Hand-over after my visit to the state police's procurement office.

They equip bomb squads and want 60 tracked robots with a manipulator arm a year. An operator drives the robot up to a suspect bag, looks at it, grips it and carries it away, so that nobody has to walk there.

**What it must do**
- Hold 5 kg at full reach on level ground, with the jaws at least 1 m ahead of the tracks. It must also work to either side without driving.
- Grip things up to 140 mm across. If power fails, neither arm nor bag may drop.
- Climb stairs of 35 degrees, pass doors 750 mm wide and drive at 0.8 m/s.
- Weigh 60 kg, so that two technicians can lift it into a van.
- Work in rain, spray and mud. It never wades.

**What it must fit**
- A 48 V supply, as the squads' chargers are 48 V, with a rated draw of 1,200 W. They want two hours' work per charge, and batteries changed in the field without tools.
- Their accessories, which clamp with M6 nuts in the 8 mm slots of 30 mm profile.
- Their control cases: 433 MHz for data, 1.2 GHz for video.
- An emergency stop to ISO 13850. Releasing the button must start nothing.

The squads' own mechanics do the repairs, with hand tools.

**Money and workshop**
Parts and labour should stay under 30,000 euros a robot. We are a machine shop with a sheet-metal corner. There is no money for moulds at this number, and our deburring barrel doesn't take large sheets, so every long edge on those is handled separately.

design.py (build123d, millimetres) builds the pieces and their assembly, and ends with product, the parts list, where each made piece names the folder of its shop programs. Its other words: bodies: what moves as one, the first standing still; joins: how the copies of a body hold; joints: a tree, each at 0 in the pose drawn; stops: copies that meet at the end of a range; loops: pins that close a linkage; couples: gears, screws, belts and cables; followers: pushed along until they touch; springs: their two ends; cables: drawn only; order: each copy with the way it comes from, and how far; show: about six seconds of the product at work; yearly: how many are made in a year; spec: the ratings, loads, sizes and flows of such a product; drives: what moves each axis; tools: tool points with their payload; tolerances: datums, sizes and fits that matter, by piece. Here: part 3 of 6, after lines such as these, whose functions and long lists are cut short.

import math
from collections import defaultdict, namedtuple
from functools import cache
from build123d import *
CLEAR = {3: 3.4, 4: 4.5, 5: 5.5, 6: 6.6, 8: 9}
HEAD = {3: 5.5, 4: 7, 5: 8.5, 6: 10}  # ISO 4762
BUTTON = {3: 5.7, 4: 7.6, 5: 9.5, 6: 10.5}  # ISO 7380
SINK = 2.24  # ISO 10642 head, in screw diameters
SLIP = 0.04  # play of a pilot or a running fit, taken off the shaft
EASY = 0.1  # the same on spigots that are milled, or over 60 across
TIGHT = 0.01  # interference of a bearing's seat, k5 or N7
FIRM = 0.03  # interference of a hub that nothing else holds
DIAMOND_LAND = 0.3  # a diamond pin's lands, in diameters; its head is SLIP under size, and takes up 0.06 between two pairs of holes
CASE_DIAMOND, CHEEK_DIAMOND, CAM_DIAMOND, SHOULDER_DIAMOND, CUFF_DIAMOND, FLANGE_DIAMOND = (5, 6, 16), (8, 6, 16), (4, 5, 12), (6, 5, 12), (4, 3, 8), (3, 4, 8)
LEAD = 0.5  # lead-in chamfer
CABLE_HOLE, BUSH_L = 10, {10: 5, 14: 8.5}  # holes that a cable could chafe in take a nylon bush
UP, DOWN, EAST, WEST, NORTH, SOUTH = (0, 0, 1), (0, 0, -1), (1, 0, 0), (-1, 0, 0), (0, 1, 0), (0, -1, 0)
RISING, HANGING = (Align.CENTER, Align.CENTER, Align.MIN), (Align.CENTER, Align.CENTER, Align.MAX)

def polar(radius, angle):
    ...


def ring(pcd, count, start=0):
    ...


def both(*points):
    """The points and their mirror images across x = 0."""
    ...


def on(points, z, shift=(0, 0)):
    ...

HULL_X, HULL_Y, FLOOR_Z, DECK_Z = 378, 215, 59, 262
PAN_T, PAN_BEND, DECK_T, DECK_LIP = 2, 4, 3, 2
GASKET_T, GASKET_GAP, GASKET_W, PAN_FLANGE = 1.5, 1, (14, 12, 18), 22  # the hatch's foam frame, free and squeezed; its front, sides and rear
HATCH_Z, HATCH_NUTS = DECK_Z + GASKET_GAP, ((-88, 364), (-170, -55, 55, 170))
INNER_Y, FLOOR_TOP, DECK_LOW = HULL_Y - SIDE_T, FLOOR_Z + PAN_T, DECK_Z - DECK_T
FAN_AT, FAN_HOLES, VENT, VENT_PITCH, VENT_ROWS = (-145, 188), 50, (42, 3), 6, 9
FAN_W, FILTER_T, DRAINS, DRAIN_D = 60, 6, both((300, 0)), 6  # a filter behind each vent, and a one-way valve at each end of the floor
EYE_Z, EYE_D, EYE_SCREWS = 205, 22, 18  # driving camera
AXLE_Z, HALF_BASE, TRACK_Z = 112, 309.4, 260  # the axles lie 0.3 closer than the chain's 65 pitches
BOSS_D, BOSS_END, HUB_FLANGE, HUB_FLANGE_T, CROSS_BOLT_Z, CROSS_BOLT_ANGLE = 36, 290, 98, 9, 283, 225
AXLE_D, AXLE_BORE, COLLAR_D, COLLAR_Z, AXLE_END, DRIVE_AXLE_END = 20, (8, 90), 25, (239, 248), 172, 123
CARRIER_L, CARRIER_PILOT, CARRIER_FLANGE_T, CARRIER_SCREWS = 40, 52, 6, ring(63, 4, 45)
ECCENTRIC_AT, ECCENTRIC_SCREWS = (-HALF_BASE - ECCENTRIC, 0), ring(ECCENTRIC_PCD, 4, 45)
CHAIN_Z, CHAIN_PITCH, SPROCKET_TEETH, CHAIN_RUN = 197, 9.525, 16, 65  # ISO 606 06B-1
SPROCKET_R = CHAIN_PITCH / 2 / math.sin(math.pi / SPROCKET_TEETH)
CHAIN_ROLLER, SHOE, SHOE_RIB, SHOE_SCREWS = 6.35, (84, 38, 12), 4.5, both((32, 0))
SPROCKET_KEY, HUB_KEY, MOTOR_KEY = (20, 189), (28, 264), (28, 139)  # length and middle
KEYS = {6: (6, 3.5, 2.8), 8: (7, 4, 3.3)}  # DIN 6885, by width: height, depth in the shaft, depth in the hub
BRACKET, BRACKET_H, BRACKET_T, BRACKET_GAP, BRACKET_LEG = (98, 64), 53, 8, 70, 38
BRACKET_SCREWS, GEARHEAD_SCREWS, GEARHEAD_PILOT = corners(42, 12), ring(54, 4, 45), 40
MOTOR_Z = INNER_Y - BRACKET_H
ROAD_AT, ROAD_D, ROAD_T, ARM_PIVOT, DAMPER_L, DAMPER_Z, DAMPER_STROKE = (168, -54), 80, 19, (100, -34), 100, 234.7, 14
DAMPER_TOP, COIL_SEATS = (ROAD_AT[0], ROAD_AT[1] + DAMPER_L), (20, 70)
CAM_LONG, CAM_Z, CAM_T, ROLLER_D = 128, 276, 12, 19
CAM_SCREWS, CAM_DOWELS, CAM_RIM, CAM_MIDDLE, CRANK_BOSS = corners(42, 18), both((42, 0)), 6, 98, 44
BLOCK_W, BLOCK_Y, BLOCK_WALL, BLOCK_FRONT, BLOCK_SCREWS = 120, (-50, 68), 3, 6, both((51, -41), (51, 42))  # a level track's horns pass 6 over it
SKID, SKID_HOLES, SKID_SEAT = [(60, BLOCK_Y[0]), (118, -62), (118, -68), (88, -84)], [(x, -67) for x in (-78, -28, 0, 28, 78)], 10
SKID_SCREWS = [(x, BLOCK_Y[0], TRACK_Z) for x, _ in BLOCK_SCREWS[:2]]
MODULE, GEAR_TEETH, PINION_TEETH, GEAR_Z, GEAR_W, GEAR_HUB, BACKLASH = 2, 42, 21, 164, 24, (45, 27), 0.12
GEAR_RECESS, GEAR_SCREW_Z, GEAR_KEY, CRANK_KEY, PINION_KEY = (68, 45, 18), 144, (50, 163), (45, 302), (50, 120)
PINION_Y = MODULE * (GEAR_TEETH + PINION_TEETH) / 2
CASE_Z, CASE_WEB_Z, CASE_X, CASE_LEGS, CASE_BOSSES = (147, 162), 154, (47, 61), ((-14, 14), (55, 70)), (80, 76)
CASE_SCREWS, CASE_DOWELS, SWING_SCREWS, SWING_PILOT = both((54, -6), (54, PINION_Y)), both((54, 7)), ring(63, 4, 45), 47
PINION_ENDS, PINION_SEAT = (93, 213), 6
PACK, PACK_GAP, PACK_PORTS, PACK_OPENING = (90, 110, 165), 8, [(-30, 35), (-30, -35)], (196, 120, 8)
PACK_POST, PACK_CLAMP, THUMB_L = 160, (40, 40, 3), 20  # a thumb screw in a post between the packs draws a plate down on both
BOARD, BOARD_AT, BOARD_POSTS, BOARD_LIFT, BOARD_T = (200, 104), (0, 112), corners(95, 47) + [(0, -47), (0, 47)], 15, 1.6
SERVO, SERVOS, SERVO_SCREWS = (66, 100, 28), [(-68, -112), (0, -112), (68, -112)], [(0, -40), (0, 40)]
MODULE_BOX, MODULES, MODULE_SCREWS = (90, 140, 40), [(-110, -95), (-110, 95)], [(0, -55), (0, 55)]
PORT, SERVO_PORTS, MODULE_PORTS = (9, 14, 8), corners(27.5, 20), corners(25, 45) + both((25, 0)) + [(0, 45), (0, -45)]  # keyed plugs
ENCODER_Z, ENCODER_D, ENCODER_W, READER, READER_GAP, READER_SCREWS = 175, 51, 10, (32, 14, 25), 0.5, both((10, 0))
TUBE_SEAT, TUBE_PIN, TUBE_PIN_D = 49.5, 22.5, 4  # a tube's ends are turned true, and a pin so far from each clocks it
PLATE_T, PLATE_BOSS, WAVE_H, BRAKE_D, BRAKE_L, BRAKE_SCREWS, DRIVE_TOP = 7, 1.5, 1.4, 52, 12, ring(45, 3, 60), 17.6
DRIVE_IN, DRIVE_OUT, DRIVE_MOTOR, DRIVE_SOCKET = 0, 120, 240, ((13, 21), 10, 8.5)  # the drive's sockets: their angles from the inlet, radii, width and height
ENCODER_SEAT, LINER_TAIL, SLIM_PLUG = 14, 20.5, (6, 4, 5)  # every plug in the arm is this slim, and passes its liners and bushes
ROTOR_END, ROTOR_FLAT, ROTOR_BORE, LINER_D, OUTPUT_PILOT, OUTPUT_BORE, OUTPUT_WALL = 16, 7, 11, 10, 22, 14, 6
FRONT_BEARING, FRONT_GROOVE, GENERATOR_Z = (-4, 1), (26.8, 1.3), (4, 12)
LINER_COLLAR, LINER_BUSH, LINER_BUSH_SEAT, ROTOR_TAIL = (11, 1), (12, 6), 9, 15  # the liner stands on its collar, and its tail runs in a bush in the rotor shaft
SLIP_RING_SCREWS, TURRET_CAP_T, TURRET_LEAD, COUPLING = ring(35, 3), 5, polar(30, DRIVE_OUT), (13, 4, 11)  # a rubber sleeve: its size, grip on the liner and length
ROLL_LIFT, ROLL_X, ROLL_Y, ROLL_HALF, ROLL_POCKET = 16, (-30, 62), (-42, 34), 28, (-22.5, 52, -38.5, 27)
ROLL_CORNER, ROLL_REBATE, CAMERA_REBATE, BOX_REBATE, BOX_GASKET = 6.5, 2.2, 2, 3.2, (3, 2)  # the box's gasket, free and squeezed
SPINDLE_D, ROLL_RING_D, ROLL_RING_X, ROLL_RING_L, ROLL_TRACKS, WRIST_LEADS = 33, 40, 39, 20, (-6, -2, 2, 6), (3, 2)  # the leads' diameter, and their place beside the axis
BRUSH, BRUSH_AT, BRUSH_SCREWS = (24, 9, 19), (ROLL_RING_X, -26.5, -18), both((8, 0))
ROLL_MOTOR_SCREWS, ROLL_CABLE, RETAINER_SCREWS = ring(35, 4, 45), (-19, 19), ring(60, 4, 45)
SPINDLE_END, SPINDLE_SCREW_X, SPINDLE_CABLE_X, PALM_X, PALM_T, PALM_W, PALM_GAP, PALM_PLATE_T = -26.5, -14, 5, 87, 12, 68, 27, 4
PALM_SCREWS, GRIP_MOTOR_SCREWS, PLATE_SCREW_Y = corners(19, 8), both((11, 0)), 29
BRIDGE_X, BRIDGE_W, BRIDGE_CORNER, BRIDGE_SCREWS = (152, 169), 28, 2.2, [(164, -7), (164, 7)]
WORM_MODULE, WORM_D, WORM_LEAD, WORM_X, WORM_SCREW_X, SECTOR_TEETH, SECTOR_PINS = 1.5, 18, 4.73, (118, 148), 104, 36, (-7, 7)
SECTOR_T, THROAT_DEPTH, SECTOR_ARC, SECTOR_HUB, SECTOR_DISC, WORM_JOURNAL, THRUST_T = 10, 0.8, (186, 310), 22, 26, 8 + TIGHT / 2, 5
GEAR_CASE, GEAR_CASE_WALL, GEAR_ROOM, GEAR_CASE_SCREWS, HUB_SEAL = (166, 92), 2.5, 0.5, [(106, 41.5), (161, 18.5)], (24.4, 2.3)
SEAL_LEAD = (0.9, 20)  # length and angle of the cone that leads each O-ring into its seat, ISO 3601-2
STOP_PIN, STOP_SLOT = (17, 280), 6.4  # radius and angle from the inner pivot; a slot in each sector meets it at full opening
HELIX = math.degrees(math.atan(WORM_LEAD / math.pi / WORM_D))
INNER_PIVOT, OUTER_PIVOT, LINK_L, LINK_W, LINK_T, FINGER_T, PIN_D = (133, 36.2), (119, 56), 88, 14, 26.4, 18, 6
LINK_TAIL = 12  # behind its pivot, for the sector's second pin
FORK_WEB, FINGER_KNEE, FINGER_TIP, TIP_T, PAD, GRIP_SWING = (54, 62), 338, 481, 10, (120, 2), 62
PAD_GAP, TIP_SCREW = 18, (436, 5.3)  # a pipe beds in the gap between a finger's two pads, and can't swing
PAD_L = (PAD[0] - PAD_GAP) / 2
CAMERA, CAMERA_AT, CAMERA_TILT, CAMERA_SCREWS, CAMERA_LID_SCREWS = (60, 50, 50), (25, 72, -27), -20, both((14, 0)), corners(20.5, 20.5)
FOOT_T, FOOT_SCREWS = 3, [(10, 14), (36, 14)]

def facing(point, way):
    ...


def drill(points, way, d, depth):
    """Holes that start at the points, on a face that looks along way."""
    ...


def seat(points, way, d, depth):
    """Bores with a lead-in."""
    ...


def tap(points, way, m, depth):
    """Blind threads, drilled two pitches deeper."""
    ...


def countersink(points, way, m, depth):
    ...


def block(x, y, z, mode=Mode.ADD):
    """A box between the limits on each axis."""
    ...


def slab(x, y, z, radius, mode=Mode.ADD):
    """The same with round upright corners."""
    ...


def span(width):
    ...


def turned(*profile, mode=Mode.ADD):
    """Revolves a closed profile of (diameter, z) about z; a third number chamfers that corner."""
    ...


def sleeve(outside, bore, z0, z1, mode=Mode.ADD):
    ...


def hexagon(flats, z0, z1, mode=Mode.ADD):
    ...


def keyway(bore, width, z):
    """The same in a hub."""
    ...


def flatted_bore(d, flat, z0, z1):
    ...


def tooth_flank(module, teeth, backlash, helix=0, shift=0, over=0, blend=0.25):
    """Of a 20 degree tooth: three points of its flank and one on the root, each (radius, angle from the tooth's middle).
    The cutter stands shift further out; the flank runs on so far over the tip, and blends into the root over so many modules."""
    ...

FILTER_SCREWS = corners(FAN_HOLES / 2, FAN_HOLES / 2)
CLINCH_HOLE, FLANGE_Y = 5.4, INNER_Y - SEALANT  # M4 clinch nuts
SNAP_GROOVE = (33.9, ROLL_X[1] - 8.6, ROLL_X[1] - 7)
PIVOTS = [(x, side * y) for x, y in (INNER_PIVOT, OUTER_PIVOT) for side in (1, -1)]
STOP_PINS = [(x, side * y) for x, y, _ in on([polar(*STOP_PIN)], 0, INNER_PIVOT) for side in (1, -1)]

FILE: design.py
@cache
def make_bridge():
    with BuildPart() as bridge:
        slab(BRIDGE_X, span(BRIDGE_W), span(PALM_GAP), BRIDGE_CORNER)
        seat([(BRIDGE_X[0], 0, 0)], WEST, 22 - TIGHT, 7)  # angular contact bearing 708, for the thrust of the grip
        drill([(BRIDGE_X[0], 0, 0)], WEST, 16, 8.5)
        drill(on(BRIDGE_SCREWS, PALM_GAP / 2), UP, 4, PALM_GAP)
    return bridge.part


WORM_ROOT, WORM_TIP, WORM_START = WORM_D - 2.5 * WORM_MODULE, WORM_D + 2 * WORM_MODULE, PALM_X + PALM_T + 1
WORM_GROOVE = WORM_LEAD / 2 + 0.15 - 2.5 * WORM_MODULE * math.tan(math.radians(20))  # its width at the root
WORM_HUB = 13.6
WORM_RUN_OUT = (WORM_TIP - WORM_HUB) / 2  # a chamfer at each end blunts the thread


@cache
def make_worm():
    start, stop = WORM_X
    flare = (WORM_TIP + 1 - WORM_ROOT) / 2 * math.tan(math.radians(20))
    first = INNER_PIVOT[0] - 4 * WORM_LEAD  # a groove lies on +x level with the sectors' pivots
    with BuildSketch(Plane.XZ) as section:
        Polygon((WORM_ROOT / 2, -WORM_GROOVE / 2), (WORM_TIP / 2 + 0.5, -WORM_GROOVE / 2 - flare), (WORM_TIP / 2 + 0.5, WORM_GROOVE / 2 + flare), (WORM_ROOT / 2, WORM_GROOVE / 2), align=None)
    groove = Solid.sweep(section.sketch.face(), Wire([Edge.make_helix(WORM_LEAD, WORM_LEAD, WORM_D / 2)]), is_frenet=True)
    with BuildPart() as worm:
        turned((0, WORM_START + 10), (6, WORM_START + 10), (6, WORM_START), (WORM_HUB, WORM_START, LEAD), (WORM_HUB, start), (WORM_TIP, start + WORM_RUN_OUT), (WORM_TIP, stop - WORM_RUN_OUT),
               (WORM_HUB, stop), (11.5, stop), (11.5, BRIDGE_X[0]), (WORM_JOURNAL, BRIDGE_X[0]), (WORM_JOURNAL, BRIDGE_X[0] + 7, LEAD), (0, BRIDGE_X[0] + 7))
        for k in range(8):
            add(Pos(0, 0, first + k * WORM_LEAD) * groove, mode=Mode.SUBTRACT)
        drill([(0, 7, WORM_SCREW_X)], NORTH, 4, 5)
    return worm.part


SECTOR_R = WORM_MODULE * SECTOR_TEETH / 2 / math.cos(math.radians(HELIX))
SECTOR_TIP, THROAT_AT = SECTOR_R + WORM_MODULE + THROAT_DEPTH, SECTOR_R + WORM_MODULE + WORM_TIP / 2


def throat(z):
    """How much further out the teeth stand at z from a sector's middle, where they wrap round the worm."""
    return WORM_TIP / 2 - math.sqrt((WORM_TIP / 2) ** 2 - z**2)


@cache
def tooth_gap():
    """The room between two teeth of a throated worm wheel, on +x."""
    middle, edge = 180 / SECTOR_TEETH, SECTOR_T / 2 + EASY
    with BuildPart() as gap:
        for z in (-edge, -edge / 2, 0, edge / 2, edge):
            flank, heel = tooth_flank(WORM_MODULE, SECTOR_TEETH, BACKLASH, HELIX, throat(z), over=throat(z) + EASY, blend=0.08)
            twist = math.degrees(z * math.tan(math.radians(HELIX)) / SECTOR_R)
            left, right = ([polar(r, twist + side * (middle - angle)) for r, angle in (heel, *flank)] for side in (1, -1))
            with BuildSketch(Plane.XY.offset(z)):
                with BuildLine():
                    Polyline(left[1], left[0], right[0], right[1])
                    ThreePointArc(*right[1:])
                    Line(right[-1], left[-1])
                    ThreePointArc(*left[:0:-1])
                make_face()
        loft()
    return gap.part


def sector(turn, teeth=True):
    """Part of a bronze worm wheel, or its blank; the link lies at the angle turn from a tooth."""
    (radius, shut), (first, last), pitch = STOP_PIN, (turn + angle for angle in SECTOR_ARC), 360 / SECTOR_TEETH
    opened, gap = shut - GRIP_SWING + math.degrees((STOP_SLOT - PIN_D) / 2 / radius), tooth_gap()
    gaps = [angle for angle in ((k + 0.5) * pitch for k in range(SECTOR_TEETH)) if first - pitch / 2 < angle < last + pitch / 2]
    with BuildPart() as wheel:
        with BuildSketch() as outline:
            Circle(SECTOR_TIP)
            Polygon((0, 0), *[polar(2 * SECTOR_TIP, angle) for angle in (first, (first + last) / 2, last)], align=None, mode=Mode.INTERSECT)
            Circle(SECTOR_DISC / 2)
            fillet([v for v in outline.vertices() if abs(math.hypot(v.X, v.Y) - SECTOR_DISC / 2) < 0.01 and v.Y < -1], 3)
        extrude(amount=SECTOR_T / 2, both=True)
        if teeth:
            Torus(THROAT_AT, WORM_TIP / 2, mode=Mode.SUBTRACT)
            with Locations(*[Rot(0, 0, angle) for angle in gaps]):
                add(gap, mode=Mode.SUBTRACT)
        turned((0, -FINGER_T / 2), (SECTOR_HUB, -FINGER_T / 2, 0.3), (SECTOR_HUB, FINGER_T / 2, 0.3), (0, FINGER_T / 2))  # the hub fills the link's fork
        with BuildSketch():
            SlotArc(Edge.make_circle(radius, start_angle=turn + opened, end_angle=turn + shut + 3), STOP_SLOT)
        extrude(amount=SECTOR_T, both=True, mode=Mode.SUBTRACT)
        drill([(0, 0, FINGER_T / 2)], UP, PIN_D, FINGER_T)
        drill(on([polar(x, turn) for x in SECTOR_PINS], FINGER_T / 2), UP, 5, FINGER_T)
    return wheel.part


SECTOR_TURNS = (0, 180 / SECTOR_TEETH)  # on opposite sides of a one-start worm the teeth lie half a pitch apart


@cache
def make_left_sector():
    return sector(SECTOR_TURNS[0])


@cache
def make_right_sector():
    return sector(SECTOR_TURNS[1])

@cache
def make_gear_case():
    """One half, from the parting at z = 0. Its screws on +y go into the other half's threads."""
    (front, wide), back, (x, y), high = GEAR_CASE, PALM_X + PALM_T, INNER_PIVOT, FINGER_T / 2
    sweep, floor, notch = SECTOR_TIP + GEAR_ROOM, SECTOR_T / 2 + EASY, BRIDGE_X[0] - EASY
    with BuildSketch() as room:  # what a sector sweeps
        Circle(sweep)
        for rise, side in ((1, Align.MAX), (wide / 2 - GEAR_CASE_WALL - y, Align.MIN)):
            with Locations((0, rise)):
                Rectangle(sweep, sweep, align=(side, Align.MIN), mode=Mode.SUBTRACT)
        fillet([v for v in room.vertices() if v.Y > EASY and abs(v.X) > SECTOR_DISC / 2], 2.2)
        Circle(SECTOR_DISC / 2 + GEAR_ROOM)
    with BuildPart() as case:
        with BuildSketch() as outline:
            with Locations(((back + front) / 2, 0)):
                RectangleRounded(front - back, wide, 5)
            with Locations(*PIVOTS[:2]):
                Circle(SECTOR_DISC / 2 + GEAR_ROOM + GEAR_CASE_WALL)
            fillet([v for v in outline.vertices() if abs(v.X - x) < SECTOR_HUB], 4.2)
        extrude(amount=high)
        block((back, notch), span(BRIDGE_W), (high, PALM_GAP / 2))
        slab((notch, BRIDGE_X[1]), span(BRIDGE_W + 2 * EASY), (0, PALM_GAP / 2), BRIDGE_CORNER + EASY, Mode.SUBTRACT)
        block((back, front), span(WORM_TIP + 2 * GEAR_ROOM), (0, WORM_TIP / 2 + GEAR_ROOM), Mode.SUBTRACT)
        block((x, notch + 3), span(y), (0, floor), Mode.SUBTRACT)
        with BuildSketch():
            with Locations(INNER_PIVOT):
                add(room.sketch)
            mirror(about=Plane.XZ)
        extrude(amount=floor, dir=UP, mode=Mode.SUBTRACT)
        drill(on(PIVOTS[:2], floor), DOWN, *HUB_SEAL)
        with Locations(*on(PIVOTS[:2], floor)):
            Cone(HUB_SEAL[0] / 2 + SEAL_LEAD[0] * math.tan(math.radians(SEAL_LEAD[1])), HUB_SEAL[0] / 2, SEAL_LEAD[0], align=RISING, mode=Mode.SUBTRACT)
        drill(on(PIVOTS[:2], 0), DOWN, SECTOR_HUB + 2 * EASY, high)
        drill(on(STOP_PINS, 0), DOWN, PIN_D + EASY, high)
        countersink(on(GEAR_CASE_SCREWS, high), UP, 3, high)
        drill([(x, -y, high) for x, y in GEAR_CASE_SCREWS], UP, 3, high)
    return case.part


@cache
def make_grip_link():
    with BuildPart() as link:
        with BuildSketch():
            SlotCenterPoint(((LINK_L + LINK_W / 2 - LINK_TAIL) / 2, 0), (LINK_L, 0), LINK_W)
        extrude(amount=LINK_T / 2, both=True)
        with BuildSketch(Plane.XZ):  # a fork at each end
            with Locations((FORK_WEB[0] - LINK_L / 2, 0), (FORK_WEB[1] + LINK_L / 2, 0)):
                RectangleRounded(LINK_L, FINGER_T + 0.4, 3.5)
        extrude(amount=LINK_W, both=True, mode=Mode.SUBTRACT)
        drill(on([(0, 0), (LINK_L, 0)], LINK_T / 2), UP, PIN_D, LINK_T)
        drill([(x, 0, LINK_T / 2) for x in SECTOR_PINS], UP, 5, LINK_T)
    return link.part


KNUCKLES = [(x + LINK_L, y) for x, y in (INNER_PIVOT, OUTER_PIVOT)]


@cache
def make_finger():
    (xi, yi), (xo, yo) = KNUCKLES
    grip = PAD[1]
    with BuildPart() as finger:
        with BuildSketch() as outline:
            Polygon((xo - 10, yo + 8), (xo - 7, yo - 5), (xi - 5, yi - 8), (FINGER_KNEE - 22, grip), (FINGER_TIP, grip), (FINGER_TIP, grip + 4),
                    (FINGER_KNEE + 6, grip + 12), (FINGER_KNEE - 10, grip + 28), (xi + 50, yo - 5), (xi + 10, yo + 8), align=None)
            fillet([v for v in outline.vertices() if v.X < xi], 5)
            fillet([v for v in outline.vertices() if abs(v.X - FINGER_KNEE - 6) < 0.01], 20)
            with BuildSketch(mode=Mode.SUBTRACT) as window:
                Polygon((xi + 12, yi - 3), (FINGER_KNEE - 14, grip + 7), (xi + 46, yo - 14), (xi + 12, yo), align=None)
                bends = window.vertices().sort_by(Axis.X)
                fillet(bends[2], 40)
                fillet([v for v in window.vertices() if any(v.distance_to(b) < 0.01 for b in bends)], 3.5)
        extrude(amount=FINGER_T / 2, both=True)
        for side in (1, -1):
            block((FINGER_KNEE, FINGER_TIP), (0, yo), (side * TIP_T / 2, side * FINGER_T), Mode.SUBTRACT)
        drill(on(KNUCKLES, FINGER_T / 2), UP, PIN_D, FINGER_T)
        drill(on([TIP_SCREW], TIP_T / 2), UP, 3, TIP_T)  # takes a hook or a probe
    return finger.part


@cache
def make_finger_pad():
    with BuildPart() as pad:
        slab((-PAD_L, 0), span(TIP_T), (0, PAD[1]), 1)
    return pad.part


PIN_GRIPS = (PALM_GAP + 2 * PALM_PLATE_T + 0.2, LINK_T + 0.2)


def pivot_pin(grip):
    d = PIN_D - SLIP
    with BuildPart() as pin:  # grooved for a DIN 6799 clip
        turned((0, 2), (10, 2, LEAD), (10, 0), (d, 0), (d, -grip), (5, -grip), (5, -grip - 0.8), (d, -grip - 0.8), (d, -grip - 2.5, LEAD), (0, -grip - 2.5))
    return pin.part


@cache
def make_palm_pin():
    return pivot_pin(PIN_GRIPS[0])


@cache
def make_finger_pin():
    return pivot_pin(PIN_GRIPS[1])


def camera_room(margin, z, mode=Mode.SUBTRACT):
    """The camera case's inside, so much wider all round."""
    _, high, wide = CAMERA
    slab((7 - wide / 2 - margin, wide / 2 - 3 + margin), span(high - 6 + 2 * margin), z, 16 + margin, mode)


@cache
def make_camera_gasket():
    with BuildPart() as gasket:
        camera_room(CAMERA_REBATE - 2 * EASY, (0, GASKET_T), Mode.ADD)
        camera_room(-3, (0, GASKET_T))
    return gasket.part


@cache
def make_camera_case():
    long, high, wide = CAMERA
    with BuildPart() as case:  # it looks along +z; its thick wall, at -x, is screwed to the foot
        slab(span(wide), span(high), span(long), 2)
        camera_room(0, (3 - long / 2, long / 2))
        camera_room(CAMERA_REBATE, (long / 2 - GASKET_GAP, long / 2))
        tap(on(CAMERA_LID_SCREWS, long / 2), UP, 3, 6)
        drill([(0, 0, -long / 2)], DOWN, 12.3, 3)
        drill([(-wide / 2, y, z) for z, y in CAMERA_SCREWS], WEST, 4, 7.5)
    return case.part


@cache
def make_camera_lid():
    with BuildPart() as lid:
        slab(span(CAMERA[2]), span(CAMERA[1]), (0, FOOT_T), 2)
        drill(on(CAMERA_LID_SCREWS, FOOT_T), UP, CLEAR[3], FOOT_T)
        drill(on([(2, 0)], FOOT_T), UP, 16.3, FOOT_T)
    return lid.part


FOOT_Z, FOOT_X, FOOT_TOP, FOOT_TOE = CAMERA_AT[2] + CAMERA[2] / 2, (3, 47), CAMERA_AT[1] + 14, ROLL_HALF - 4
FOOT_HOLES = [(CAMERA_AT[0] + polar(x, CAMERA_TILT)[0], CAMERA_AT[1] + polar(x, CAMERA_TILT)[1]) for x, _ in CAMERA_SCREWS]


@cache
def make_camera_foot():
    low = ROLL_Y[1]
    with BuildPart() as foot:
        with BuildSketch(Plane.YZ.offset(FOOT_X[0])) as section:
            Polygon((low, FOOT_Z), (FOOT_TOP, FOOT_Z), (FOOT_TOP, FOOT_Z + FOOT_T), (low + FOOT_T, FOOT_Z + FOOT_T), (low + FOOT_T, FOOT_TOE), (low, FOOT_TOE), align=None)
            for inset in (0, FOOT_T):
                fillet([v for v in section.vertices() if abs(v.X - low - inset) + abs(v.Y - FOOT_Z - inset) < 0.01], PAN_BEND + FOOT_T - inset)
        extrude(amount=FOOT_X[1] - FOOT_X[0])
        drill(on(FOOT_HOLES, FOOT_Z), DOWN, CLEAR[4], FOOT_T)
        drill([(x, low, z) for x, z in FOOT_SCREWS], SOUTH, CLEAR[4], FOOT_T)
    return foot.part


# ---- Standard parts and bought units, to their outer sizes
@cache
def make_cap_screw(m, length):
    with BuildPart() as screw:
        turned((0, m), (HEAD[m], m, m / 10), (HEAD[m], 0), (m, 0), (m, -length, m / 10), (0, -length))
        hexagon(0.8 * m, m / 2, m, Mode.SUBTRACT)
    return screw.part


@cache
def make_button_screw(m, length):
    with BuildPart() as screw:
        turned((0, 0.55 * m), (0.8 * m, 0.55 * m), (0.85 * BUTTON[m], 0.3 * m), (BUTTON[m], 0.08 * m), (BUTTON[m], 0), (m, 0), (m, -length, m / 10), (0, -length))
        hexagon(0.62 * m, 0.15 * m, m, Mode.SUBTRACT)
    return screw.part


@cache
def make_sunk_screw(m, length):
    with BuildPart() as screw:
        turned((0, 0), (SINK * m, 0), (m, (1 - SINK) * m / 2), (m, -length, m / 10), (0, -length))
        hexagon(0.62 * m, -0.4 * m, 0, Mode.SUBTRACT)
    return screw.part


@cache
def make_set_screw(m, length):
    with BuildPart() as screw:
        turned((0, 0), (m, 0), (m, -length, 0.12 * m), (0, -length))
        hexagon(m / 2, -0.45 * length, 0, Mode.SUBTRACT)
    return screw.part


@cache
def make_dog_screw():
    with BuildPart() as screw:  # ISO 4028 M6 x 8
        turned((0, 0), (6, 0), (6, -5, 0.6), (TUBE_PIN_D - SLIP, -5), (TUBE_PIN_D - SLIP, -8, 0.3), (0, -8))
        hexagon(3, -3.5, 0, Mode.SUBTRACT)
    return screw.part


@cache
def make_thumb_screw():
    with BuildPart() as screw:
        turned((0, 9.5), (16, 9.5, LEAD), (16, 6, LEAD), (8, 6), (8, 0), (4, 0), (4, -THUMB_L, 0.4), (0, -THUMB_L))
    return screw.part


@cache
def make_clinch_nut():
    with BuildPart() as nut:
        turned((4, 2), (7.9, 2), (7.9, 0), (CLINCH_HOLE, 0), (CLINCH_HOLE, -0.9), (4, -0.9))
    return nut.part


@cache
def make_shoulder_screw(length):
    with BuildPart() as screw:  # ISO 7379, 10 mm shoulder; z = 0 is the face that it seats on
        turned((0, length + 7), (16, length + 7, 1), (16, length), (9.97, length), (9.97, 0), (8, 0), (8, -13, 0.6), (0, -13))
        hexagon(5, length + 3.5, length + 7, Mode.SUBTRACT)
    return screw.part


@cache
def make_nut(m, flats, high):
    with BuildPart() as nut:
        hexagon(flats, 0, high)
        turned((m, 0), (flats, 0), (1.2 * flats, flats / 17), (1.2 * flats, high - flats / 17), (flats, high), (m, high), mode=Mode.INTERSECT)
    return nut.part


@cache
def make_ring(bore, outside, width):
    with BuildPart() as tube:  # a spacer or one ring of a bearing
        sleeve(outside, bore, 0, width)
    return tube.part


@cache
def make_race(bore, outside, width, inner):
    """One ring of a bearing that has a sliding fit on one side: the balls, drawn as a bead on the outer ring, run in the inner ring's groove."""
    parting = bore + (outside - bore) / 3
    low, high = (width / 2 + edge for edge in span(width / 3 + SLIP * inner))
    track = [(parting, 0), (parting, low), (parting - 1, low), (parting - 1, high), (parting, high), (parting, width)]
    with BuildPart() as race:
        turned(*[(d - EASY * inner, z) for d, z in track], *[(bore if inner else outside, z) for z in (width, 0)])
    return race.part


@cache
def make_wrapped_bush(bore, long):
    with BuildPart() as bush:  # ISO 3547, 0.05 tight in its H7 seat
        sleeve(bore + 2.05, bore, 0, long)
    return bush.part


@cache
def make_liner_bush():
    outside, long = LINER_BUSH
    with BuildPart() as bush:  # its bore as it is once pressed in
        turned((LINER_D + FIRM, 0, 0.3), (outside + SLIP, 0), (outside + SLIP, long, 0.3), (LINER_D + FIRM, long, LEAD))
    return bush.part


@cache
def make_cable_bush(hole):
    long = BUSH_L[hole]
    barbs = [p for k in range(3) for p in ((hole - 0.5, k * long / 3), (hole + 0.08, (k + 0.4) * long / 3), (hole + 0.08, (k + 1) * long / 3))]
    with BuildPart() as bush:  # its three barbs are drawn as they lie squeezed in the hole
        turned((hole - 2, 0), *barbs, (hole - 2, long))
    return bush.part


@cache
def make_cable_seal():
    long = BUSH_L[OUTPUT_BORE]
    with BuildPart() as seal:  # split, so that it goes round the laid harness
        turned((0, 0), (OUTPUT_BORE + 1.5, 0, 1), (OUTPUT_BORE + 1.5, long), (0, long))
        slab(span(6.4), span(2.4), (0, long), 1, Mode.SUBTRACT)
    return seal.part


@cache
def make_wrist_seal():
    long, (lead, side) = BUSH_L[OUTPUT_BORE], WRIST_LEADS
    with BuildPart() as seal:  # the same, for two leads
        turned((0, 0), (OUTPUT_BORE + 1.5, 0, 1), (OUTPUT_BORE + 1.5, long), (0, long))
        drill(on(both((side, 0)), 0), DOWN, lead, long)
    return seal.part


@cache
def make_coupling():
    outside, grip, long = COUPLING
    with BuildPart() as hose:  # it drives the slip ring without loading its bearings, and pulls off
        turned((LINER_D - 0.2, grip), (outside, grip), (outside, grip - long), (7.75, grip - long), (7.75, -0.5), (LINER_D - 0.2, -0.5))
    return hose.part


@cache
def make_seal(bore, outside):
    with BuildPart() as seal:
        turned((bore + 1, 0), (outside, 0), (outside, 7), (outside - 3, 7), (outside - 3, 2), (bore + 4, 2), (bore + 4, 6), (bore + 1, 6), (bore, 5))
    return seal.part


@cache
def make_o_ring(bore):
    with BuildPart() as cord:
        Torus(bore / 2 + 0.75, 0.75)
    return cord.part


@cache
def make_circlip(groove, thick, wide):
    with BuildPart() as clip:
        with BuildSketch():
            Circle(groove / 2 + wide)
            with Locations(*[(-groove / 2 - wide / 2, side * wide * 1.2) for side in (1, -1)]):
                Circle(wide * 0.75)
            Circle(groove / 2, mode=Mode.SUBTRACT)
            Rectangle(groove, wide, align=(Align.MAX, Align.CENTER), mode=Mode.SUBTRACT)
        extrude(amount=thick)
    return clip.part


@cache
def make_bore_circlip(groove, thick, wide):
    with BuildPart() as clip:
        with BuildSketch():
            Circle(groove / 2)
            Circle(groove / 2 - wide, mode=Mode.SUBTRACT)
            with Locations(*[polar(groove / 2 - wide, angle) for angle in (155, 205)]):
                Circle(wide * 0.7)
            Rectangle(groove, 2.5 * wide, align=(Align.MAX, Align.CENTER), mode=Mode.SUBTRACT)
        extrude(amount=thick)
    return clip.part


@cache
def make_snap_ring():
    with BuildPart() as clip:
        sleeve(38.5, SNAP_GROOVE[0], 0, 1.5)
        block((-20, 0), span(4), (0, 1.5), Mode.SUBTRACT)
    return clip.part


@cache
def make_bore_snap_ring():
    with BuildPart() as clip:  # it has no lugs, which would meet the rotor shaft
        sleeve(FRONT_GROOVE[0], 23.3, 0, 1.2)
        block((-20, 0), span(4), (0, 1.2), Mode.SUBTRACT)
    return clip.part


@cache
def make_wave_washer():
    thick, wave = 0.3, (WAVE_H - 0.3) / 2
    rims = [Edge.make_spline([(*polar(d / 2, angle), wave + polar(wave, 3 * angle)[0]) for angle in range(0, 360, 10)], periodic=True) for d in (21.4, 25.6)]
    with BuildPart() as washer:
        extrude(Face.make_surface_from_curves(*rims), amount=thick, dir=UP)
    return washer.part


@cache
def make_e_clip():
    with BuildPart() as clip:
        sleeve(11, 5, 0, 0.7)
        block((-6, 0), span(4.1), (0, 0.7), Mode.SUBTRACT)
    return clip.part


@cache
def make_key(wide, high, long):
    with BuildPart() as key:  # DIN 6885 A, standing on x = 0
        with BuildSketch(Plane.YZ):
            SlotOverall(long, wide, rotation=90)
        extrude(amount=high)
    return key.part


@cache
def make_dowel(d, long):
    with BuildPart() as pin:
        turned((0, 0), (d, 0, LEAD), (d, long, LEAD), (0, long))
    return pin.part


@cache
def make_diamond_pin(shank, d, long):
    land = DIAMOND_LAND * d
    tip = math.sqrt((d - SLIP) ** 2 - land**2) / 2 + land / 2 / math.tan(math.radians(30))
    waist = tip * math.tan(math.radians(30))
    with BuildPart() as pin:  # its shank lies below z = 0; the head is relieved along x, and bears on two lands
        turned((0, -long / 2), (shank + TIGHT, -long / 2, LEAD), (shank + TIGHT, 0), (d - SLIP, 0), (d - SLIP, long / 2, LEAD), (0, long / 2))
        with BuildSketch():
            Circle(d)
            Polygon((waist, 0), (0, tip), (-waist, 0), (0, -tip), align=None, mode=Mode.SUBTRACT)
        extrude(amount=long / 2, mode=Mode.SUBTRACT)
    return pin.part


@cache
def make_standoff(m, flats, long):
    with BuildPart() as post:
        hexagon(flats, 0, long)
        drill([(0, 0, long)], UP, m, long)
    return post.part


@cache
def make_slot_nut():
    with BuildPart() as nut:  # z = 0 bears under the lips
        with BuildSketch(Plane.YZ):
            half = [(3.9, 1.5), (3.9, 0), (7.5, 0), (7.5, -2.5), (5.5, -4.5)]
            Polygon(*half, *[(-y, z) for y, z in reversed(half)], align=None)
        extrude(amount=8, both=True)
        drill([(0, 0, 1.5)], UP, 6, 6)
    return nut.part


@cache
def make_sprocket():
    with BuildPart() as sprocket:  # a tooth gap and the keyway lie on +x
        turned((AXLE_D, 2.65), (2 * SPROCKET_R + 4, 2.65, 1), (2 * SPROCKET_R + 4, -2.65, 1), (37, -2.65), (37, -22.35), (AXLE_D, -22.35))
        with BuildSketch():
            with PolarLocations(SPROCKET_R, SPROCKET_TEETH):
                Circle(3.25)
                Polygon((-1.4, -2.9), (4, -5.3), (4, 5.3), (-1.4, 2.9), align=None)
        extrude(amount=2.65, both=True, mode=Mode.SUBTRACT)
        keyway(AXLE_D, 6, (-23, 3))
        drill([(18.5, 0, -12)], EAST, 6, 7)
    return sprocket.part


@cache
def make_chain():
    step = 2 * HALF_BASE / CHAIN_RUN
    rollers = [(k * step - HALF_BASE, side * SPROCKET_R) for k in range(CHAIN_RUN + 1) for side in (1, -1)]
    rollers += [(side * (HALF_BASE + x), y) for side in (1, -1) for x, y in ring(2 * SPROCKET_R, SPROCKET_TEETH) if x > 1]
    with BuildPart() as chain:  # the link plates are drawn as two bands, and without sag
        for z in (2.86, -5.36):
            with BuildSketch(Plane.XY.offset(z)):
                SlotCenterToCenter(2 * HALF_BASE, 2 * SPROCKET_R + 8.2)
                SlotCenterToCenter(2 * HALF_BASE, 2 * SPROCKET_R - 8.2, mode=Mode.SUBTRACT)
            extrude(amount=2.5)
        with Locations(*rollers):
            Cylinder(CHAIN_ROLLER / 2, 5.72)
    return chain.part


def ports(points, way, size=PORT):
    """Sockets with their keyed plugs."""
    with Locations(*[facing(p, way) for p in points]):
        Box(*size, align=RISING)
        with Locations((0, size[1] / 2, 0)):
            Box(size[0] / 3, size[1] / 7, size[2] - 2, align=RISING)


Gearmotor = namedtuple("Gearmotor", "d gearhead motor tail screws pilot m plug sockets")
TRACK_MOTOR = Gearmotor(66, 70, 170, 210, GEARHEAD_SCREWS, GEARHEAD_PILOT, 5, PORT, [(0, 0)])
SWING_MOTOR = Gearmotor(75, 105, 195, 230, SWING_SCREWS, SWING_PILOT, 5, PORT, [(0, 0)])
ROLL_MOTOR = Gearmotor(42, 32, 56, 66, ROLL_MOTOR_SCREWS, 25, 3, SLIM_PLUG, [(-3, 3), (3, -3)])
GRIP_MOTOR = Gearmotor(28, 26, 46, 68, GRIP_MOTOR_SCREWS, 14, 3, SLIM_PLUG, [(0, 0)])


def gearmotor(g):
    """A planetary gearmotor behind its face at z = 0: gearhead, motor, then brake and encoder."""
    turned((0, 3), (g.pilot - SLIP, 3), (g.pilot - SLIP, 0), (g.d, 0, 1), (g.d, -g.gearhead), (g.d - 2, -g.gearhead), (g.d - 2, -g.motor), (0.85 * g.d, -g.motor),
           (0.85 * g.d, -g.tail, 1), (0, -g.tail))
    drill(on(g.screws, 0), UP, g.m, 2.2 * g.m)
    ports(on(g.sockets, -g.tail), DOWN, g.plug)


@cache
def make_track_motor():
    with BuildPart() as motor:
        gearmotor(TRACK_MOTOR)
        drill([(0, 0, 3)], UP, 32.1, 36)
    return motor.part


@cache
def make_track_motor_output():
    with BuildPart() as hollow:
        sleeve(32, AXLE_D, -33, 4)
        keyway(AXLE_D, 6, (-33, 4))
    return hollow.part


@cache
def make_swing_motor():
    with BuildPart() as motor:
        gearmotor(SWING_MOTOR)
        drill([(0, 0, 3)], UP, 32.1, 59)
    return motor.part


@cache
def make_swing_motor_shaft():
    with BuildPart() as hollow:
        sleeve(32, AXLE_D, -56, 2)
        keyway(AXLE_D, 6, (-56, 2))
    return hollow.part


@cache
def make_roll_motor():
    with BuildPart() as motor:
        gearmotor(ROLL_MOTOR)
        drill([(0, 0, 3)], UP, 12.1, 13)
    return motor.part


@cache
def make_grip_motor():
    with BuildPart() as motor:
        gearmotor(GRIP_MOTOR)
        drill([(0, 0, 3)], UP, 6.1, 13)
    return motor.part


@cache
def make_roll_motor_shaft():
    with BuildPart() as shaft:  # with its key, 4 x 4 x 16
        turned((0, -10), (11.98, -10), (11.98, 26, LEAD), (0, 26))
        add(Pos(3.5, 0, 16) * make_key(4, 4, 16))
    return shaft.part


@cache
def make_grip_motor_shaft():
    with BuildPart() as shaft:
        turned((0, -10), (5.98, -10), (5.98, 22, LEAD), (0, 22))
        block((2.5, 6), span(6), (6, 22), Mode.SUBTRACT)
    return shaft.part


@cache
def make_cam_roller():
    with BuildPart() as roller:  # stud type track roller KR19
        turned((12.1, -0.5), (ROLLER_D, -0.5, LEAD), (ROLLER_D, -11.5, LEAD), (12.1, -11.5))
    return roller.part


@cache
def make_cam_roller_stud():
    with BuildPart() as stud:
        turned((0, 20), (8, 20, LEAD), (8, 0), (15, 0), (15, -0.45), (12, -0.45), (12, -11.55), (15, -11.55), (15, -12.2), (0, -12.2))
        hexagon(4, -12.2, -9, Mode.SUBTRACT)
    return stud.part


def damper_eye(z, d):
    with Locations((0, 0, z)):
        Cylinder(d / 2, 9, rotation=(90, 0, 0))
        Cylinder(5.02, 30, rotation=(90, 0, 0), mode=Mode.SUBTRACT)


@cache
def make_damper_body():
    top = COIL_SEATS[1]
    with BuildPart() as body:
        turned((6.1, 50), (18, 50, 1), (18, top), (33, top, 1), (33, top + 6, 1), (22, top + 6), (22, DAMPER_L - 11, 2), (8, DAMPER_L - 11), (8, DAMPER_L - 7), (0, DAMPER_L - 7),
               (0, 58 + DAMPER_STROKE), (13.1, 58 + DAMPER_STROKE), (13.1, 54), (6.1, 54))
        drill(on(ring(35, 8, 22.5), top + 6), UP, 5, 6)  # notches for a hook spanner
        damper_eye(DAMPER_L, 20)
    return body.part


@cache
def make_damper_rod():
    low = COIL_SEATS[0]
    with BuildPart() as rod:
        turned((0, 6), (8, 6), (8, low - 3), (27, low - 3), (27, low), (6, low), (6, 54), (13, 54), (13, 58), (0, 58))
        damper_eye(0, 18)
    return rod.part


@cache
def make_reducer_housing(j):
    with BuildPart() as housing:
        sleeve(j.reducer, j.flange + 0.4, 0, j.length - 1.5)
        drill(on(j.screws, j.length), UP, CLEAR[j.screw], j.length)
        drill(on(j.screws, j.length), UP, HEAD[j.screw] + 0.5, j.length - j.grip)
    return housing.part


@cache
def make_reducer_output(j):
    with BuildPart() as output:  # the flexspline's cup and the crossed roller bearing's inner ring
        turned((j.flange - 3, 3), (j.flange + 0.3, 3), (j.flange + 0.3, j.length), (OUTPUT_PILOT, j.length, LEAD), (OUTPUT_PILOT, j.length - 3),
               (LINER_D + 0.1, j.length - 3), (LINER_D + 0.1, 15), (j.flange - 3, 15))
        drill(on(j.flange_screws, j.length), UP, j.flange_screw, 2 * j.flange_screw)
        drill(on([j.flange_dowel], j.length), UP, FLANGE_DIAMOND[1], 5)
    return output.part


@cache
def make_wave_generator(j):
    with BuildPart() as generator:
        sleeve(j.flange - 3.4, 8, 4, 12)
        flatted_bore(ROTOR_END, ROTOR_FLAT + 0.02, 4, 12)
    return generator.part


@cache
def make_stator(j):
    top, low, inner, outer = j.stack_top, j.stack_end, j.gap + 2, j.stator - 5
    with BuildPart() as stator:  # stack, end windings and Hall sensor board
        turned((j.gap, top), (inner, top), (inner, top + j.winding, 1.5), (outer, top + j.winding, 1.5), (outer, top), (j.stator, top), (j.stator, low), (outer, low),
               (outer, low - j.winding - 2.5), (inner, low - j.winding - 2.5), (inner, low), (j.gap, low))
    return stator.part


@cache
def make_rotor(j):
    with BuildPart() as rotor:
        sleeve(j.gap - 1.2, j.rotor, j.stack_end, j.stack_top)
    return rotor.part


@cache
def make_brake():
    with BuildPart() as brake:
        turned((30.2, 0), (BRAKE_D, 0), (BRAKE_D, -BRAKE_L), (23, -BRAKE_L), (23, -5.05), (39, -5.05), (39, -1.95), (30.2, -1.95))
        drill(on(BRAKE_SCREWS, 0), UP, 3.2, BRAKE_L)
    return brake.part


@cache
def make_brake_disc():
    with BuildPart() as disc:
        turned((8, -2), (38, -2), (38, -5), (21, -5), (21, -11), (8, -11))
        flatted_bore(ROTOR_END, ROTOR_FLAT + 0.02, -11, -2)
    return disc.part


@cache
def make_joint_drive():
    radii, wide, high = DRIVE_SOCKET
    with BuildPart() as drive:  # a ring board on three spacers, with its power stage and three blocks of keyed sockets
        sleeve(BRAKE_D + 1, 18, -DRIVE_TOP, BOARD_T - DRIVE_TOP)
        with Locations(*on(BRAKE_SCREWS, -BRAKE_L)):
            Cylinder(3, DRIVE_TOP - BRAKE_L, align=HANGING)
        with Locations(*[Rot(0, 0, angle) * Pos(19, 0, BOARD_T - DRIVE_TOP) for angle in (90, 112, 134, 226, 248, 270)]):
            Box(6, 5, 1.2, align=RISING)
        with Locations(*[Rot(0, 0, angle) * Pos(sum(radii) / 2, 0, -DRIVE_TOP) for angle in (DRIVE_IN, DRIVE_OUT, DRIVE_MOTOR)]):
            Box(radii[1] - radii[0], wide, high, align=HANGING)
        drill(on(BRAKE_SCREWS, -BRAKE_L), UP, 3.2, DRIVE_TOP)
    return drive.part


@cache
def make_slip_ring():
    with BuildPart() as capsule:
        turned((8.1, 0), (44, 0), (44, -2.5), (22, -2.5), (22, -28, 1), (0, -28), (0, -20), (8.1, -20))
        drill(on(SLIP_RING_SCREWS, 0), UP, CLEAR[3], 2.5)
    return capsule.part


@cache
def make_slip_ring_rotor():
    with BuildPart() as rotor:
        turned((0, -20), (7.95, -20), (7.95, 7.5, LEAD), (0, 7.5))
    return rotor.part


@cache
def make_roll_ring():
    low, high = span(ROLL_RING_L)
    tracks = [(d, z + edge) for z in ROLL_TRACKS for d, edge in ((ROLL_RING_D, -1.5), (ROLL_RING_D - 1, -1.5), (ROLL_RING_D - 1, 1.5), (ROLL_RING_D, 1.5))]
    with BuildPart() as rotor:  # four gilded tracks between insulating ribs
        turned((SPINDLE_D + 0.05, low), (ROLL_RING_D, low), *tracks, (ROLL_RING_D, high), (SPINDLE_D + 0.05, high))
    return rotor.part


@cache
def make_roll_brushes():
    (long, wide, high), (_, y, z) = BRUSH, BRUSH_AT
    with BuildPart() as holder:
        slab(span(long), span(wide), (0, high), 1)
        for x in ROLL_TRACKS:  # sprung brushes, as they lie on their tracks
            block((x - 1, x + 1), (0, -y - (ROLL_RING_D - 1) / 2), (-z - 1, -z + 1))
        drill(on(BRUSH_SCREWS, 0), DOWN, CLEAR[3], high)
    return holder.part


def boxed(size, screws, m):
    slab(span(size[0]), span(size[1]), (0, size[2]), 5)
    drill(on(screws, 0), DOWN, m, 2 * m + 1)


@cache
def make_battery():
    top = HATCH_Z - FLOOR_TOP
    with BuildPart() as pack:
        slab(span(PACK[0]), span(PACK[1]), (0, PACK[2]), 5)
        slab(span(16), span(PACK[1] - 10), (PACK[2], top), 3)  # handle
        block(span(16), span(PACK[1] - 26), (PACK[2], top - 10), Mode.SUBTRACT)
        ports(on(PACK_PORTS, PACK[2]), UP, (16, 9, PORT[2]))
    return pack.part


@cache
def make_servo_drive():
    with BuildPart() as drive:
        boxed(SERVO, SERVO_SCREWS, 4)
        with Locations((0, 0, SERVO[2])):
            with GridLocations(8, 0, 6, 1):
                Box(4, SERVO[1], 12, mode=Mode.SUBTRACT)  # cooling fins
        ports(on(SERVO_PORTS, SERVO[2]), UP)
    return drive.part


@cache
def make_module_box():
    with BuildPart() as box:
        boxed(MODULE_BOX, MODULE_SCREWS, 4)
        ports(on(MODULE_PORTS, MODULE_BOX[2]), UP)
    return box.part


@cache
def make_encoder_reader():
    with BuildPart() as reader:
        slab(span(READER[0]), span(READER[1]), (0, READER[2]), 2)
        drill(on(READER_SCREWS, 0), DOWN, 4, 9)
    return reader.part


@cache
def make_fan():
    with BuildPart() as fan:
        slab(span(FAN_W), span(FAN_W), (0, 15), 4)
        sleeve(57, 26, 0, 15, Mode.SUBTRACT)
        with Locations((0, 0, 7.5)):
            with PolarLocations(20.5, 7):
                Box(18, 1.2, 12, rotation=(35, 0, 0))
        drill(on(FILTER_SCREWS, 0), DOWN, 4, 15)
    return fan.part


@cache
def make_filter():
    with BuildPart() as frame:  # its water-repellent mat is not drawn
        slab(span(FAN_W), span(FAN_W), (0, FILTER_T), 4)
        slab(span(VENT[0]), span(FAN_W - 6), (0, FILTER_T), 1, Mode.SUBTRACT)
        block(span(2), span(FAN_W), (FILTER_T - 2, FILTER_T))
        drill(on(FILTER_SCREWS, 0), DOWN, CLEAR[4], FILTER_T)
    return frame.part


@cache
def make_drain_valve():
    with BuildPart() as valve:  # a duckbill that lets water out, and none in
        turned((3, 1.5), (DRAIN_D + 1.6, 1.5, 1), (DRAIN_D + 1.6, 0), (DRAIN_D, 0), (DRAIN_D, -PAN_T), (12, -PAN_T), (12, -PAN_T - 1), (2, -PAN_T - 5), (0.4, -PAN_T - 5), (3, -PAN_T))
    return valve.part


@cache
def make_driving_camera():
    with BuildPart() as camera:
        slab(span(46), span(30), (-28, 0), 3)
        turned((0, 0), (EYE_D, 0), (EYE_D, 6, 1), (14, 6), (12, 4), (0, 5))
        drill(on(both((EYE_SCREWS, 0)), 0), UP, 4, 9)
    return camera.part


@cache
def make_wrist_camera():
    with BuildPart() as camera:
        turned((0, -32), (32, -32, 1), (32, 0), (16, 0), (16, 7, LEAD), (11, 7), (10, 5.5), (0, 6.2))
    return camera.part


@cache
def make_push_button():
    with BuildPart() as button:  # under a clear weather cap
        turned((0, 22), (16, 22, 3), (16, 12), (22, 12, 1), (22, 4), (25, 4, 1), (25, 0), (19, 0), (19, -16), (16, -16), (16, -34), (0, -34))
    return button.part


@cache
def make_stop_body():
    with BuildPart() as body:
        turned((14.2, 9), (28, 9, 1.5), (28, 0), (22, 0), (22, -14), (20, -14), (20, -42), (0, -42), (0, 0), (14.2, 0))
    return body.part


@cache
def make_stop_head():
    with BuildPart() as head:
        turned((0, 4), (14.1, 4), (14.1, 13), (26, 13), (31, 18), (31, 25, 2.5), (0, 26))
    return head.part


@cache
def make_socket(m):
    with BuildPart() as socket:  # a keyed push-pull panel socket on an M m x 1 thread
        turned((m - 5, 3), (m + 3, 3, LEAD), (m + 3, 0), (m, 0), (m, -12), (0, -12), (0, -6), (m - 5, -6))
    return socket.part


@cache
def make_plug(m, long):
    with BuildPart() as plug:
        turned((0, -6), (m - 5, -6), (m - 5, 3), (m, 3, LEAD), (m, 0.45 * long), (m - 2, 0.45 * long), (m - 2, 0.55 * long), (m - 1, 0.55 * long), (m - 1, long, 1), (0, long))
        drill(on(ring(m + 0.4, m), 0.45 * long), UP, 1.4, 0.45 * long)  # grip ribs
    return plug.part


@cache
def make_boot(bore, outside, long):
    with BuildPart() as boot:  # a plug's bend relief
        turned((bore, 0), (outside, 0), (outside, long / 3), (bore + 2, long), (bore, long))
    return boot.part


@cache
def make_socket_cap():
    with BuildPart() as lid:
        turned((0, 5), (26, 5, 1), (26, 0), (21.3, 0), (21.3, 3), (0, 3))
    return lid.part


@cache
def make_grommet(hole, wall):
    with BuildPart() as grommet:
        turned((hole - 4, 2), (hole + 4, 2, 1), (hole + 4, 0), (hole, 0), (hole, -wall), (hole + 2, -wall), (hole + 2, -wall - 1.5), (hole - 4, -wall - 1.5))
    return grommet.part


MAST_BASE, MAST_SPRING, MAST_NUT, PLUG_L, BOOT_L = 64, 148, (23, 7), (58, 32), 16
WHIPS = {"Data": (760, [(240, 54), (466, 52)]), "Video": (672, [(346, 60), (650, 22)])}  # height, and each loading coil's foot and length
FERRULE = (9, 7)


@cache
def make_antenna_base():
    with BuildPart() as base:
        turned((0, -13), (12, -13), (12, MAST_NUT[1]), (27, MAST_NUT[1], 1), (27, 36), (25, MAST_BASE, 1), (0, MAST_BASE))
    return base.part


@cache
def make_antenna_collar():
    outside, high = MAST_NUT
    with BuildPart() as collar:
        sleeve(outside, 12, 0, high)
        drill(on(ring(outside + 0.6, 24), high), UP, 1.6, high)  # knurl
    return collar.part

@cache
def make_whip(kind):
    high, coils = WHIPS[kind]
    turns = [p for z in range(MAST_BASE + 8, MAST_BASE + 52, 4) for p in ((18, z), (20.5, z + 2))]
    with BuildPart() as whip:  # spring foot, cone and rod
        turned((0, MAST_BASE), (21, MAST_BASE), (21, MAST_BASE + 6), *turns, (20, MAST_BASE + 54), (20, MAST_BASE + 60), (8, MAST_SPRING), (3, MAST_SPRING), (3, high), (0, high))
        for foot, long in (coil for coil in coils if sum(coil) < high):  # a ferrule at each end of a loading coil
            for z, way in ((foot, -1), (foot + long, 1)):
                turned((0, z), (FERRULE[0], z), (FERRULE[0], z + way * FERRULE[1], 1.5), (0, z + way * FERRULE[1]))
    return whip.part


@cache
def make_whip_coil(kind, number):
    long = WHIPS[kind][1][number - 1][1]
    with BuildPart() as coil:
        turned((3, 0), (11, 0, 1), (11, long, 1), (3, long))
    return coil.part


# ---- Layout: where each copy stands, what it moves with, and the step that brings it
PLACES, BODIES = defaultdict(list), defaultdict(list, hull=[])
JOINS, JOINTS, STOPS, LOOPS, COUPLES, FOLLOWERS, SPRINGS, DRIVES, CABLES = ([] for _ in range(9))
# Of these, joint and hub screws are blackened alloy steel and the others stainless A2-70; every thread in metal but a thumb screw's gets medium thread locker
SCREWS = {"Cap": "ISO4762", "Joint": "ISO4762", "Button": "ISO7380", "Sunk": "ISO10642", "Hub": "ISO10642", "Set": "ISO4026"}
HOME, FLIP = Location(), Rot(180, 0, 0)


class Bench:
    """One sub-assembly: its frame, the body that it belongs to, and its steps."""

    def __init__(self, name, frame, body, host=None):
        self.name, self.frame, self.body, self.host, self.steps = name, frame, body, host, []

    def add(self, step):
        """Once a group is mounted, its further steps are its host's."""
        self.host.add(step) if self.host else self.steps.append(step)

    def point(self, *p):
        return [round(c, 3) for c in (self.frame * Pos(*p)).position]

    def way(self, direction):
        return [round(c, 6) for c in ((self.frame * Pos(*direction)).position - self.frame.position).normalized()]

    def part(self, name, place=HOME, body=None):
        """A group that is built aside."""
        return Bench(f"{self.name} {name}", self.frame * place, body or self.body)

    def view(self, place, body=None):
        """The same work in another frame."""
        return Bench(self.name, self.frame * place, body or self.body, self)

    def copy(self, piece, place=HOME, body=None):
        PLACES[piece].append(self.frame * place)
        name = f"{piece}-{len(PLACES[piece])}"
        BODIES[body or self.body].append(name)
        return name

    def step(self, copies, way=None, travel=0, **words):
        self.add({"put": list(copies), **({"from": self.way(way), "travel": travel} if way else {}), **words})

    def fit(self, piece, place=HOME, way=None, travel=0, body=None, to=None, by="press", **words):
        copy = self.copy(piece, place, body)
        self.step([copy], way, travel, **words)
        if to:
            JOINS.append([copy, to, by])
        return copy

    def screw(self, kind, m, length, points, way, body=None, further=1):
        self.step([self.copy(f"{kind} screw M{m}x{length}", facing(p, way), body) for p in points], way, length + further)

    def unit(self, parts, way, travel):
        """A bought unit's parts, each (piece, place, body), go in together."""
        copies = [self.copy(*part) for part in parts]
        self.step(copies, way, travel)
        return copies

    def bearing(self, number, place, way, travel, housing, turning):
        outer, inner = self.unit([(f"Bearing {number} outer", place), (f"Bearing {number} inner", place, turning)], way, travel)
        JOINS.append([outer, housing, "press"])
        return inner

    def floating(self, number, place, way, travel, shaft, turning):
        """A bearing that is pressed on its shaft, and slides into its seat later."""
        _, inner = self.unit([(f"Bearing {number} outer", place), (f"Bearing {number} inner", place, turning)], way, travel)
        press([inner], shaft)

    def bush(self, d, point, way, wall, sunk=0):
        """A cable bush, pressed into a face that looks along way."""
        self.fit(f"Cable bush {d}", facing(point, way) * lift(-BUSH_L[d] - sunk), way, BUSH_L[d] + sunk + 2, to=wall)

    def dowels(self, d, long, points, way, inside, to, body=None):
        """Pins that are pressed so far into a face that looks along way."""
        return [self.fit(f"Dowel {d}x{long}", facing(p, way) * lift(-inside), way, inside + 2, body, to=to) for p in points]

    def diamond(self, pin, point, centre, way, to):
        """A pin that is relieved toward the centre, and so sets only the turn about it."""
        shank, d, long = pin
        self.fit(f"Diamond pin {shank}x{d}x{long}", Plane(point, Vector(centre) - Vector(point), way).location, way, long // 2 + 2, to=to)

    def locators(self, pin, points, way, to):
        """A dowel sets the place, and a diamond pin the turn about it."""
        _, d, long = pin
        self.dowels(d, long, points[:1], way, long // 2, to)
        self.diamond(pin, points[1], points[0], way, to)

    def key(self, shaft, wide, key, angle, body=None, slid=0):
        """On a shaft along z, toward this angle; one that lies in a bore is slid so far along the shaft, then dropped in."""
        piece, depth, outward = f"Key {wide}x{key[0]}", KEYS[wide][1], (*polar(1, angle), 0)
        place = turn(angle) * Pos(shaft / 2 - depth, 0, key[1])
        if slid:
            self.fit(piece, place, body=body, path=[[round(c * long, 3) for c in self.way(way)] for way, long in ((outward, depth + 0.2), (UP, slid))])
        else:
            self.fit(piece, place, outward, 10, body)

    def clinch(self, points, sheet):
        """Nuts, pressed into a sheet's underside."""
        press(self.unit([("Clinch nut", facing(p, DOWN)) for p in points], DOWN, 3), sheet)

    def mount(self, group, way=None, travel=0):
        self.add({"group": group.name, "steps": group.steps})
        self.step(["@" + group.name], way, travel)
        group.host = self

    def joint(self, name, on, moves, at=(0, 0, 0), axis=UP, kind="hinge", **words):
        JOINTS.append({"name": name, "type": kind, "on": on, "moves": moves, "at": self.point(*at), "axis": self.way(axis), **words})

    def station(self, point, direction, body=None):
        return [body or self.body, self.point(*point), self.way(direction)]


def lift(z):
    return Pos(0, 0, z)


def turn(angle):
    return Rot(0, 0, angle)


def press(copies, to):
    JOINS.extend([copy, to, "press"] for copy in copies)


def drive(joint, by, rated, peak, speed):
    DRIVES.append({"joint": joint, "by": by, "rated": rated, "peak": peak, "speed": speed, "brake": True})


ROBOT = Bench("robot", HOME, "hull")
NEAR = Plane.XZ.location * Pos(0, AXLE_Z)
SIDES = {"near": (NEAR, 1), "far": (turn(180) * NEAR, -1)}  # each side's frame, and the sign of its x that points aft
TRACK_AXIS, KEYED = {"near": UP, "far": DOWN}, turn(CROSS_BOLT_ANGLE)  # both tracks count forward as positive
WHEEL_BODIES = {1: "driven wheel", -1: "chain wheel"}


def axle_cartridge(side, end):
    body = f"{side.name} {WHEEL_BODIES[end]}"
    group = side.part(f"axle {end}", Pos(end * HALF_BASE, 0))
    carrier = group.fit("Bearing carrier" if end > 0 else "Chain carrier", lift(INNER_Y))
    core = group.part("shaft")  # the outer bearing is pressed up to the collar first; the inner one follows, with the axle's end on the anvil
    shaft = core.fit("Drive axle" if end > 0 else "Axle", KEYED, body=body)
    press([core.bearing(6004, lift(COLLAR_Z[0] - 12), DOWN, 120, carrier, body)], shaft)
    group.mount(core, UP, 128)
    press([group.bearing(6004, lift(INNER_Y), DOWN, 100, carrier, body)], shaft)
    group.fit("Axle seal", lift(INNER_Y + CARRIER_L) * FLIP, UP, 55, to=carrier)
    group.fit("Circlip 20", lift(INNER_Y - 1.25), DOWN, 88, body)
    for key in (SPROCKET_KEY, HUB_KEY, MOTOR_KEY)[:2 + (end > 0)]:
        group.key(AXLE_D, 6, key, CROSS_BOLT_ANGLE, body)
    side.mount(group, UP, 98)
    screws, at = (CARRIER_SCREWS, (HALF_BASE, 0)) if end > 0 else (ECCENTRIC_SCREWS, ECCENTRIC_AT)
    side.screw("Cap", 5, 12, on(screws, HULL_Y + CARRIER_FLANGE_T, at), UP)
    sprocket = side.fit("Sprocket", Pos(end * HALF_BASE, 0, CHAIN_Z) * KEYED, DOWN, 83, body)
    x, y = polar(AXLE_D / 2 + 8.5, CROSS_BOLT_ANGLE)
    side.screw("Set", 6, 6, [(end * HALF_BASE + x, y, CHAIN_Z - 12)], (x, y, 0), body)
    side.joint(f"{side.name} {'track' if end > 0 else 'chain'}", "hull", body, (end * HALF_BASE, 0, TRACK_Z), TRACK_AXIS[side.name])
    return sprocket


def hull_side(name):
    """A side plate with its axles, chain, track motor and cam."""
    side = Bench(name, SIDES[name][0], "hull")
    side.plate = side.fit("Side plate")
    side.fit("Shaft seal", lift(HULL_Y - 0.5) * FLIP, DOWN, 10, to=side.plate)
    side.road_wheels = [road_wheel(side, end) for end in (1, -1)]
    cam = side.part("cam")
    housing = cam.fit("Cam block")
    cam.bearing(6006, lift(CAM_Z - 13), UP, 15, housing, "swing arms")
    cam.locators(CAM_DIAMOND, on(CAM_DOWELS, CAM_Z), UP, housing)
    side.cam = cam.fit("Cam", lift(CAM_Z), UP, 10)
    cam.screw("Cap", 5, 12, on(CAM_SCREWS, CAM_Z - BLOCK_FRONT), DOWN)
    cam.fit("Skid", HOME, SOUTH, 10)
    cam.screw("Cap", 5, 20, [(x, y - SKID_SEAT, z) for x, y, z in SKID_SCREWS], SOUTH)
    side.mount(cam, UP, 10)
    side.screw("Sunk", 5, 20, on(BLOCK_SCREWS, INNER_Y), DOWN)
    sprockets = [axle_cartridge(side, end) for end in (-1, 1)]
    side.fit("Chain shoe", lift(INNER_Y - SHOE[2]), DOWN, 10)
    side.screw("Cap", 5, 20, on(SHOE_SCREWS, INNER_Y - SHOE[2]), DOWN)
    chain = side.fit("Chain", lift(CHAIN_Z), in_place="wound")
    COUPLES.append({"follows": f"{name} chain", "drive": f"{name} track", "between": sprockets, "belt": chain})
    group = side.part("motor", Pos(HALF_BASE, 0, MOTOR_Z) * turn(90))
    group.fit("Motor bracket")
    motor = group.unit([("Track motor",), ("Track motor output", turn(CROSS_BOLT_ANGLE - 90), f"{name} driven wheel")], DOWN, 45)
    group.screw("Sunk", 5, 16, on(GEARHEAD_SCREWS, BRACKET_T), UP)
    side.mount(group, DOWN, 88)
    group.screw("Cap", 6, 60, on(BRACKET_SCREWS, 0), DOWN)
    drive(f"{name} track", motor, 25, 50, 560)
    return side


def swing_drive(frame, meshed):
    """The case with its bearings, pinion and gearmotor."""
    group, body, axis = frame.part("swing drive"), "swing pinion", Pos(0, PINION_Y)
    case = group.fit("Swing case")
    group.ring = group.bearing(6909, lift(GEAR_Z - 13), UP, 14, case, "swing arms")
    shaft = group.part("pinion", axis)
    group.pinion = shaft.fit("Swing pinion", turn(meshed), body=body)
    press([shaft.bearing(6005, lift(CASE_Z[1] - 12), DOWN, 72, case, body)], group.pinion)
    shaft.floating(6003, lift(PINION_ENDS[1] - 10), UP, 12, group.pinion, body)
    shaft.key(AXLE_D, 6, PINION_KEY, meshed, body)
    group.mount(shaft, UP, 120)
    face = axis * lift(CASE_Z[0])
    group.motor = group.unit([("Swing motor", face), ("Swing motor shaft", face * turn(meshed), body)], DOWN, 62)
    group.screw("Sunk", 5, 25, on(SWING_SCREWS, CASE_Z[1], (0, PINION_Y)), UP)
    return group
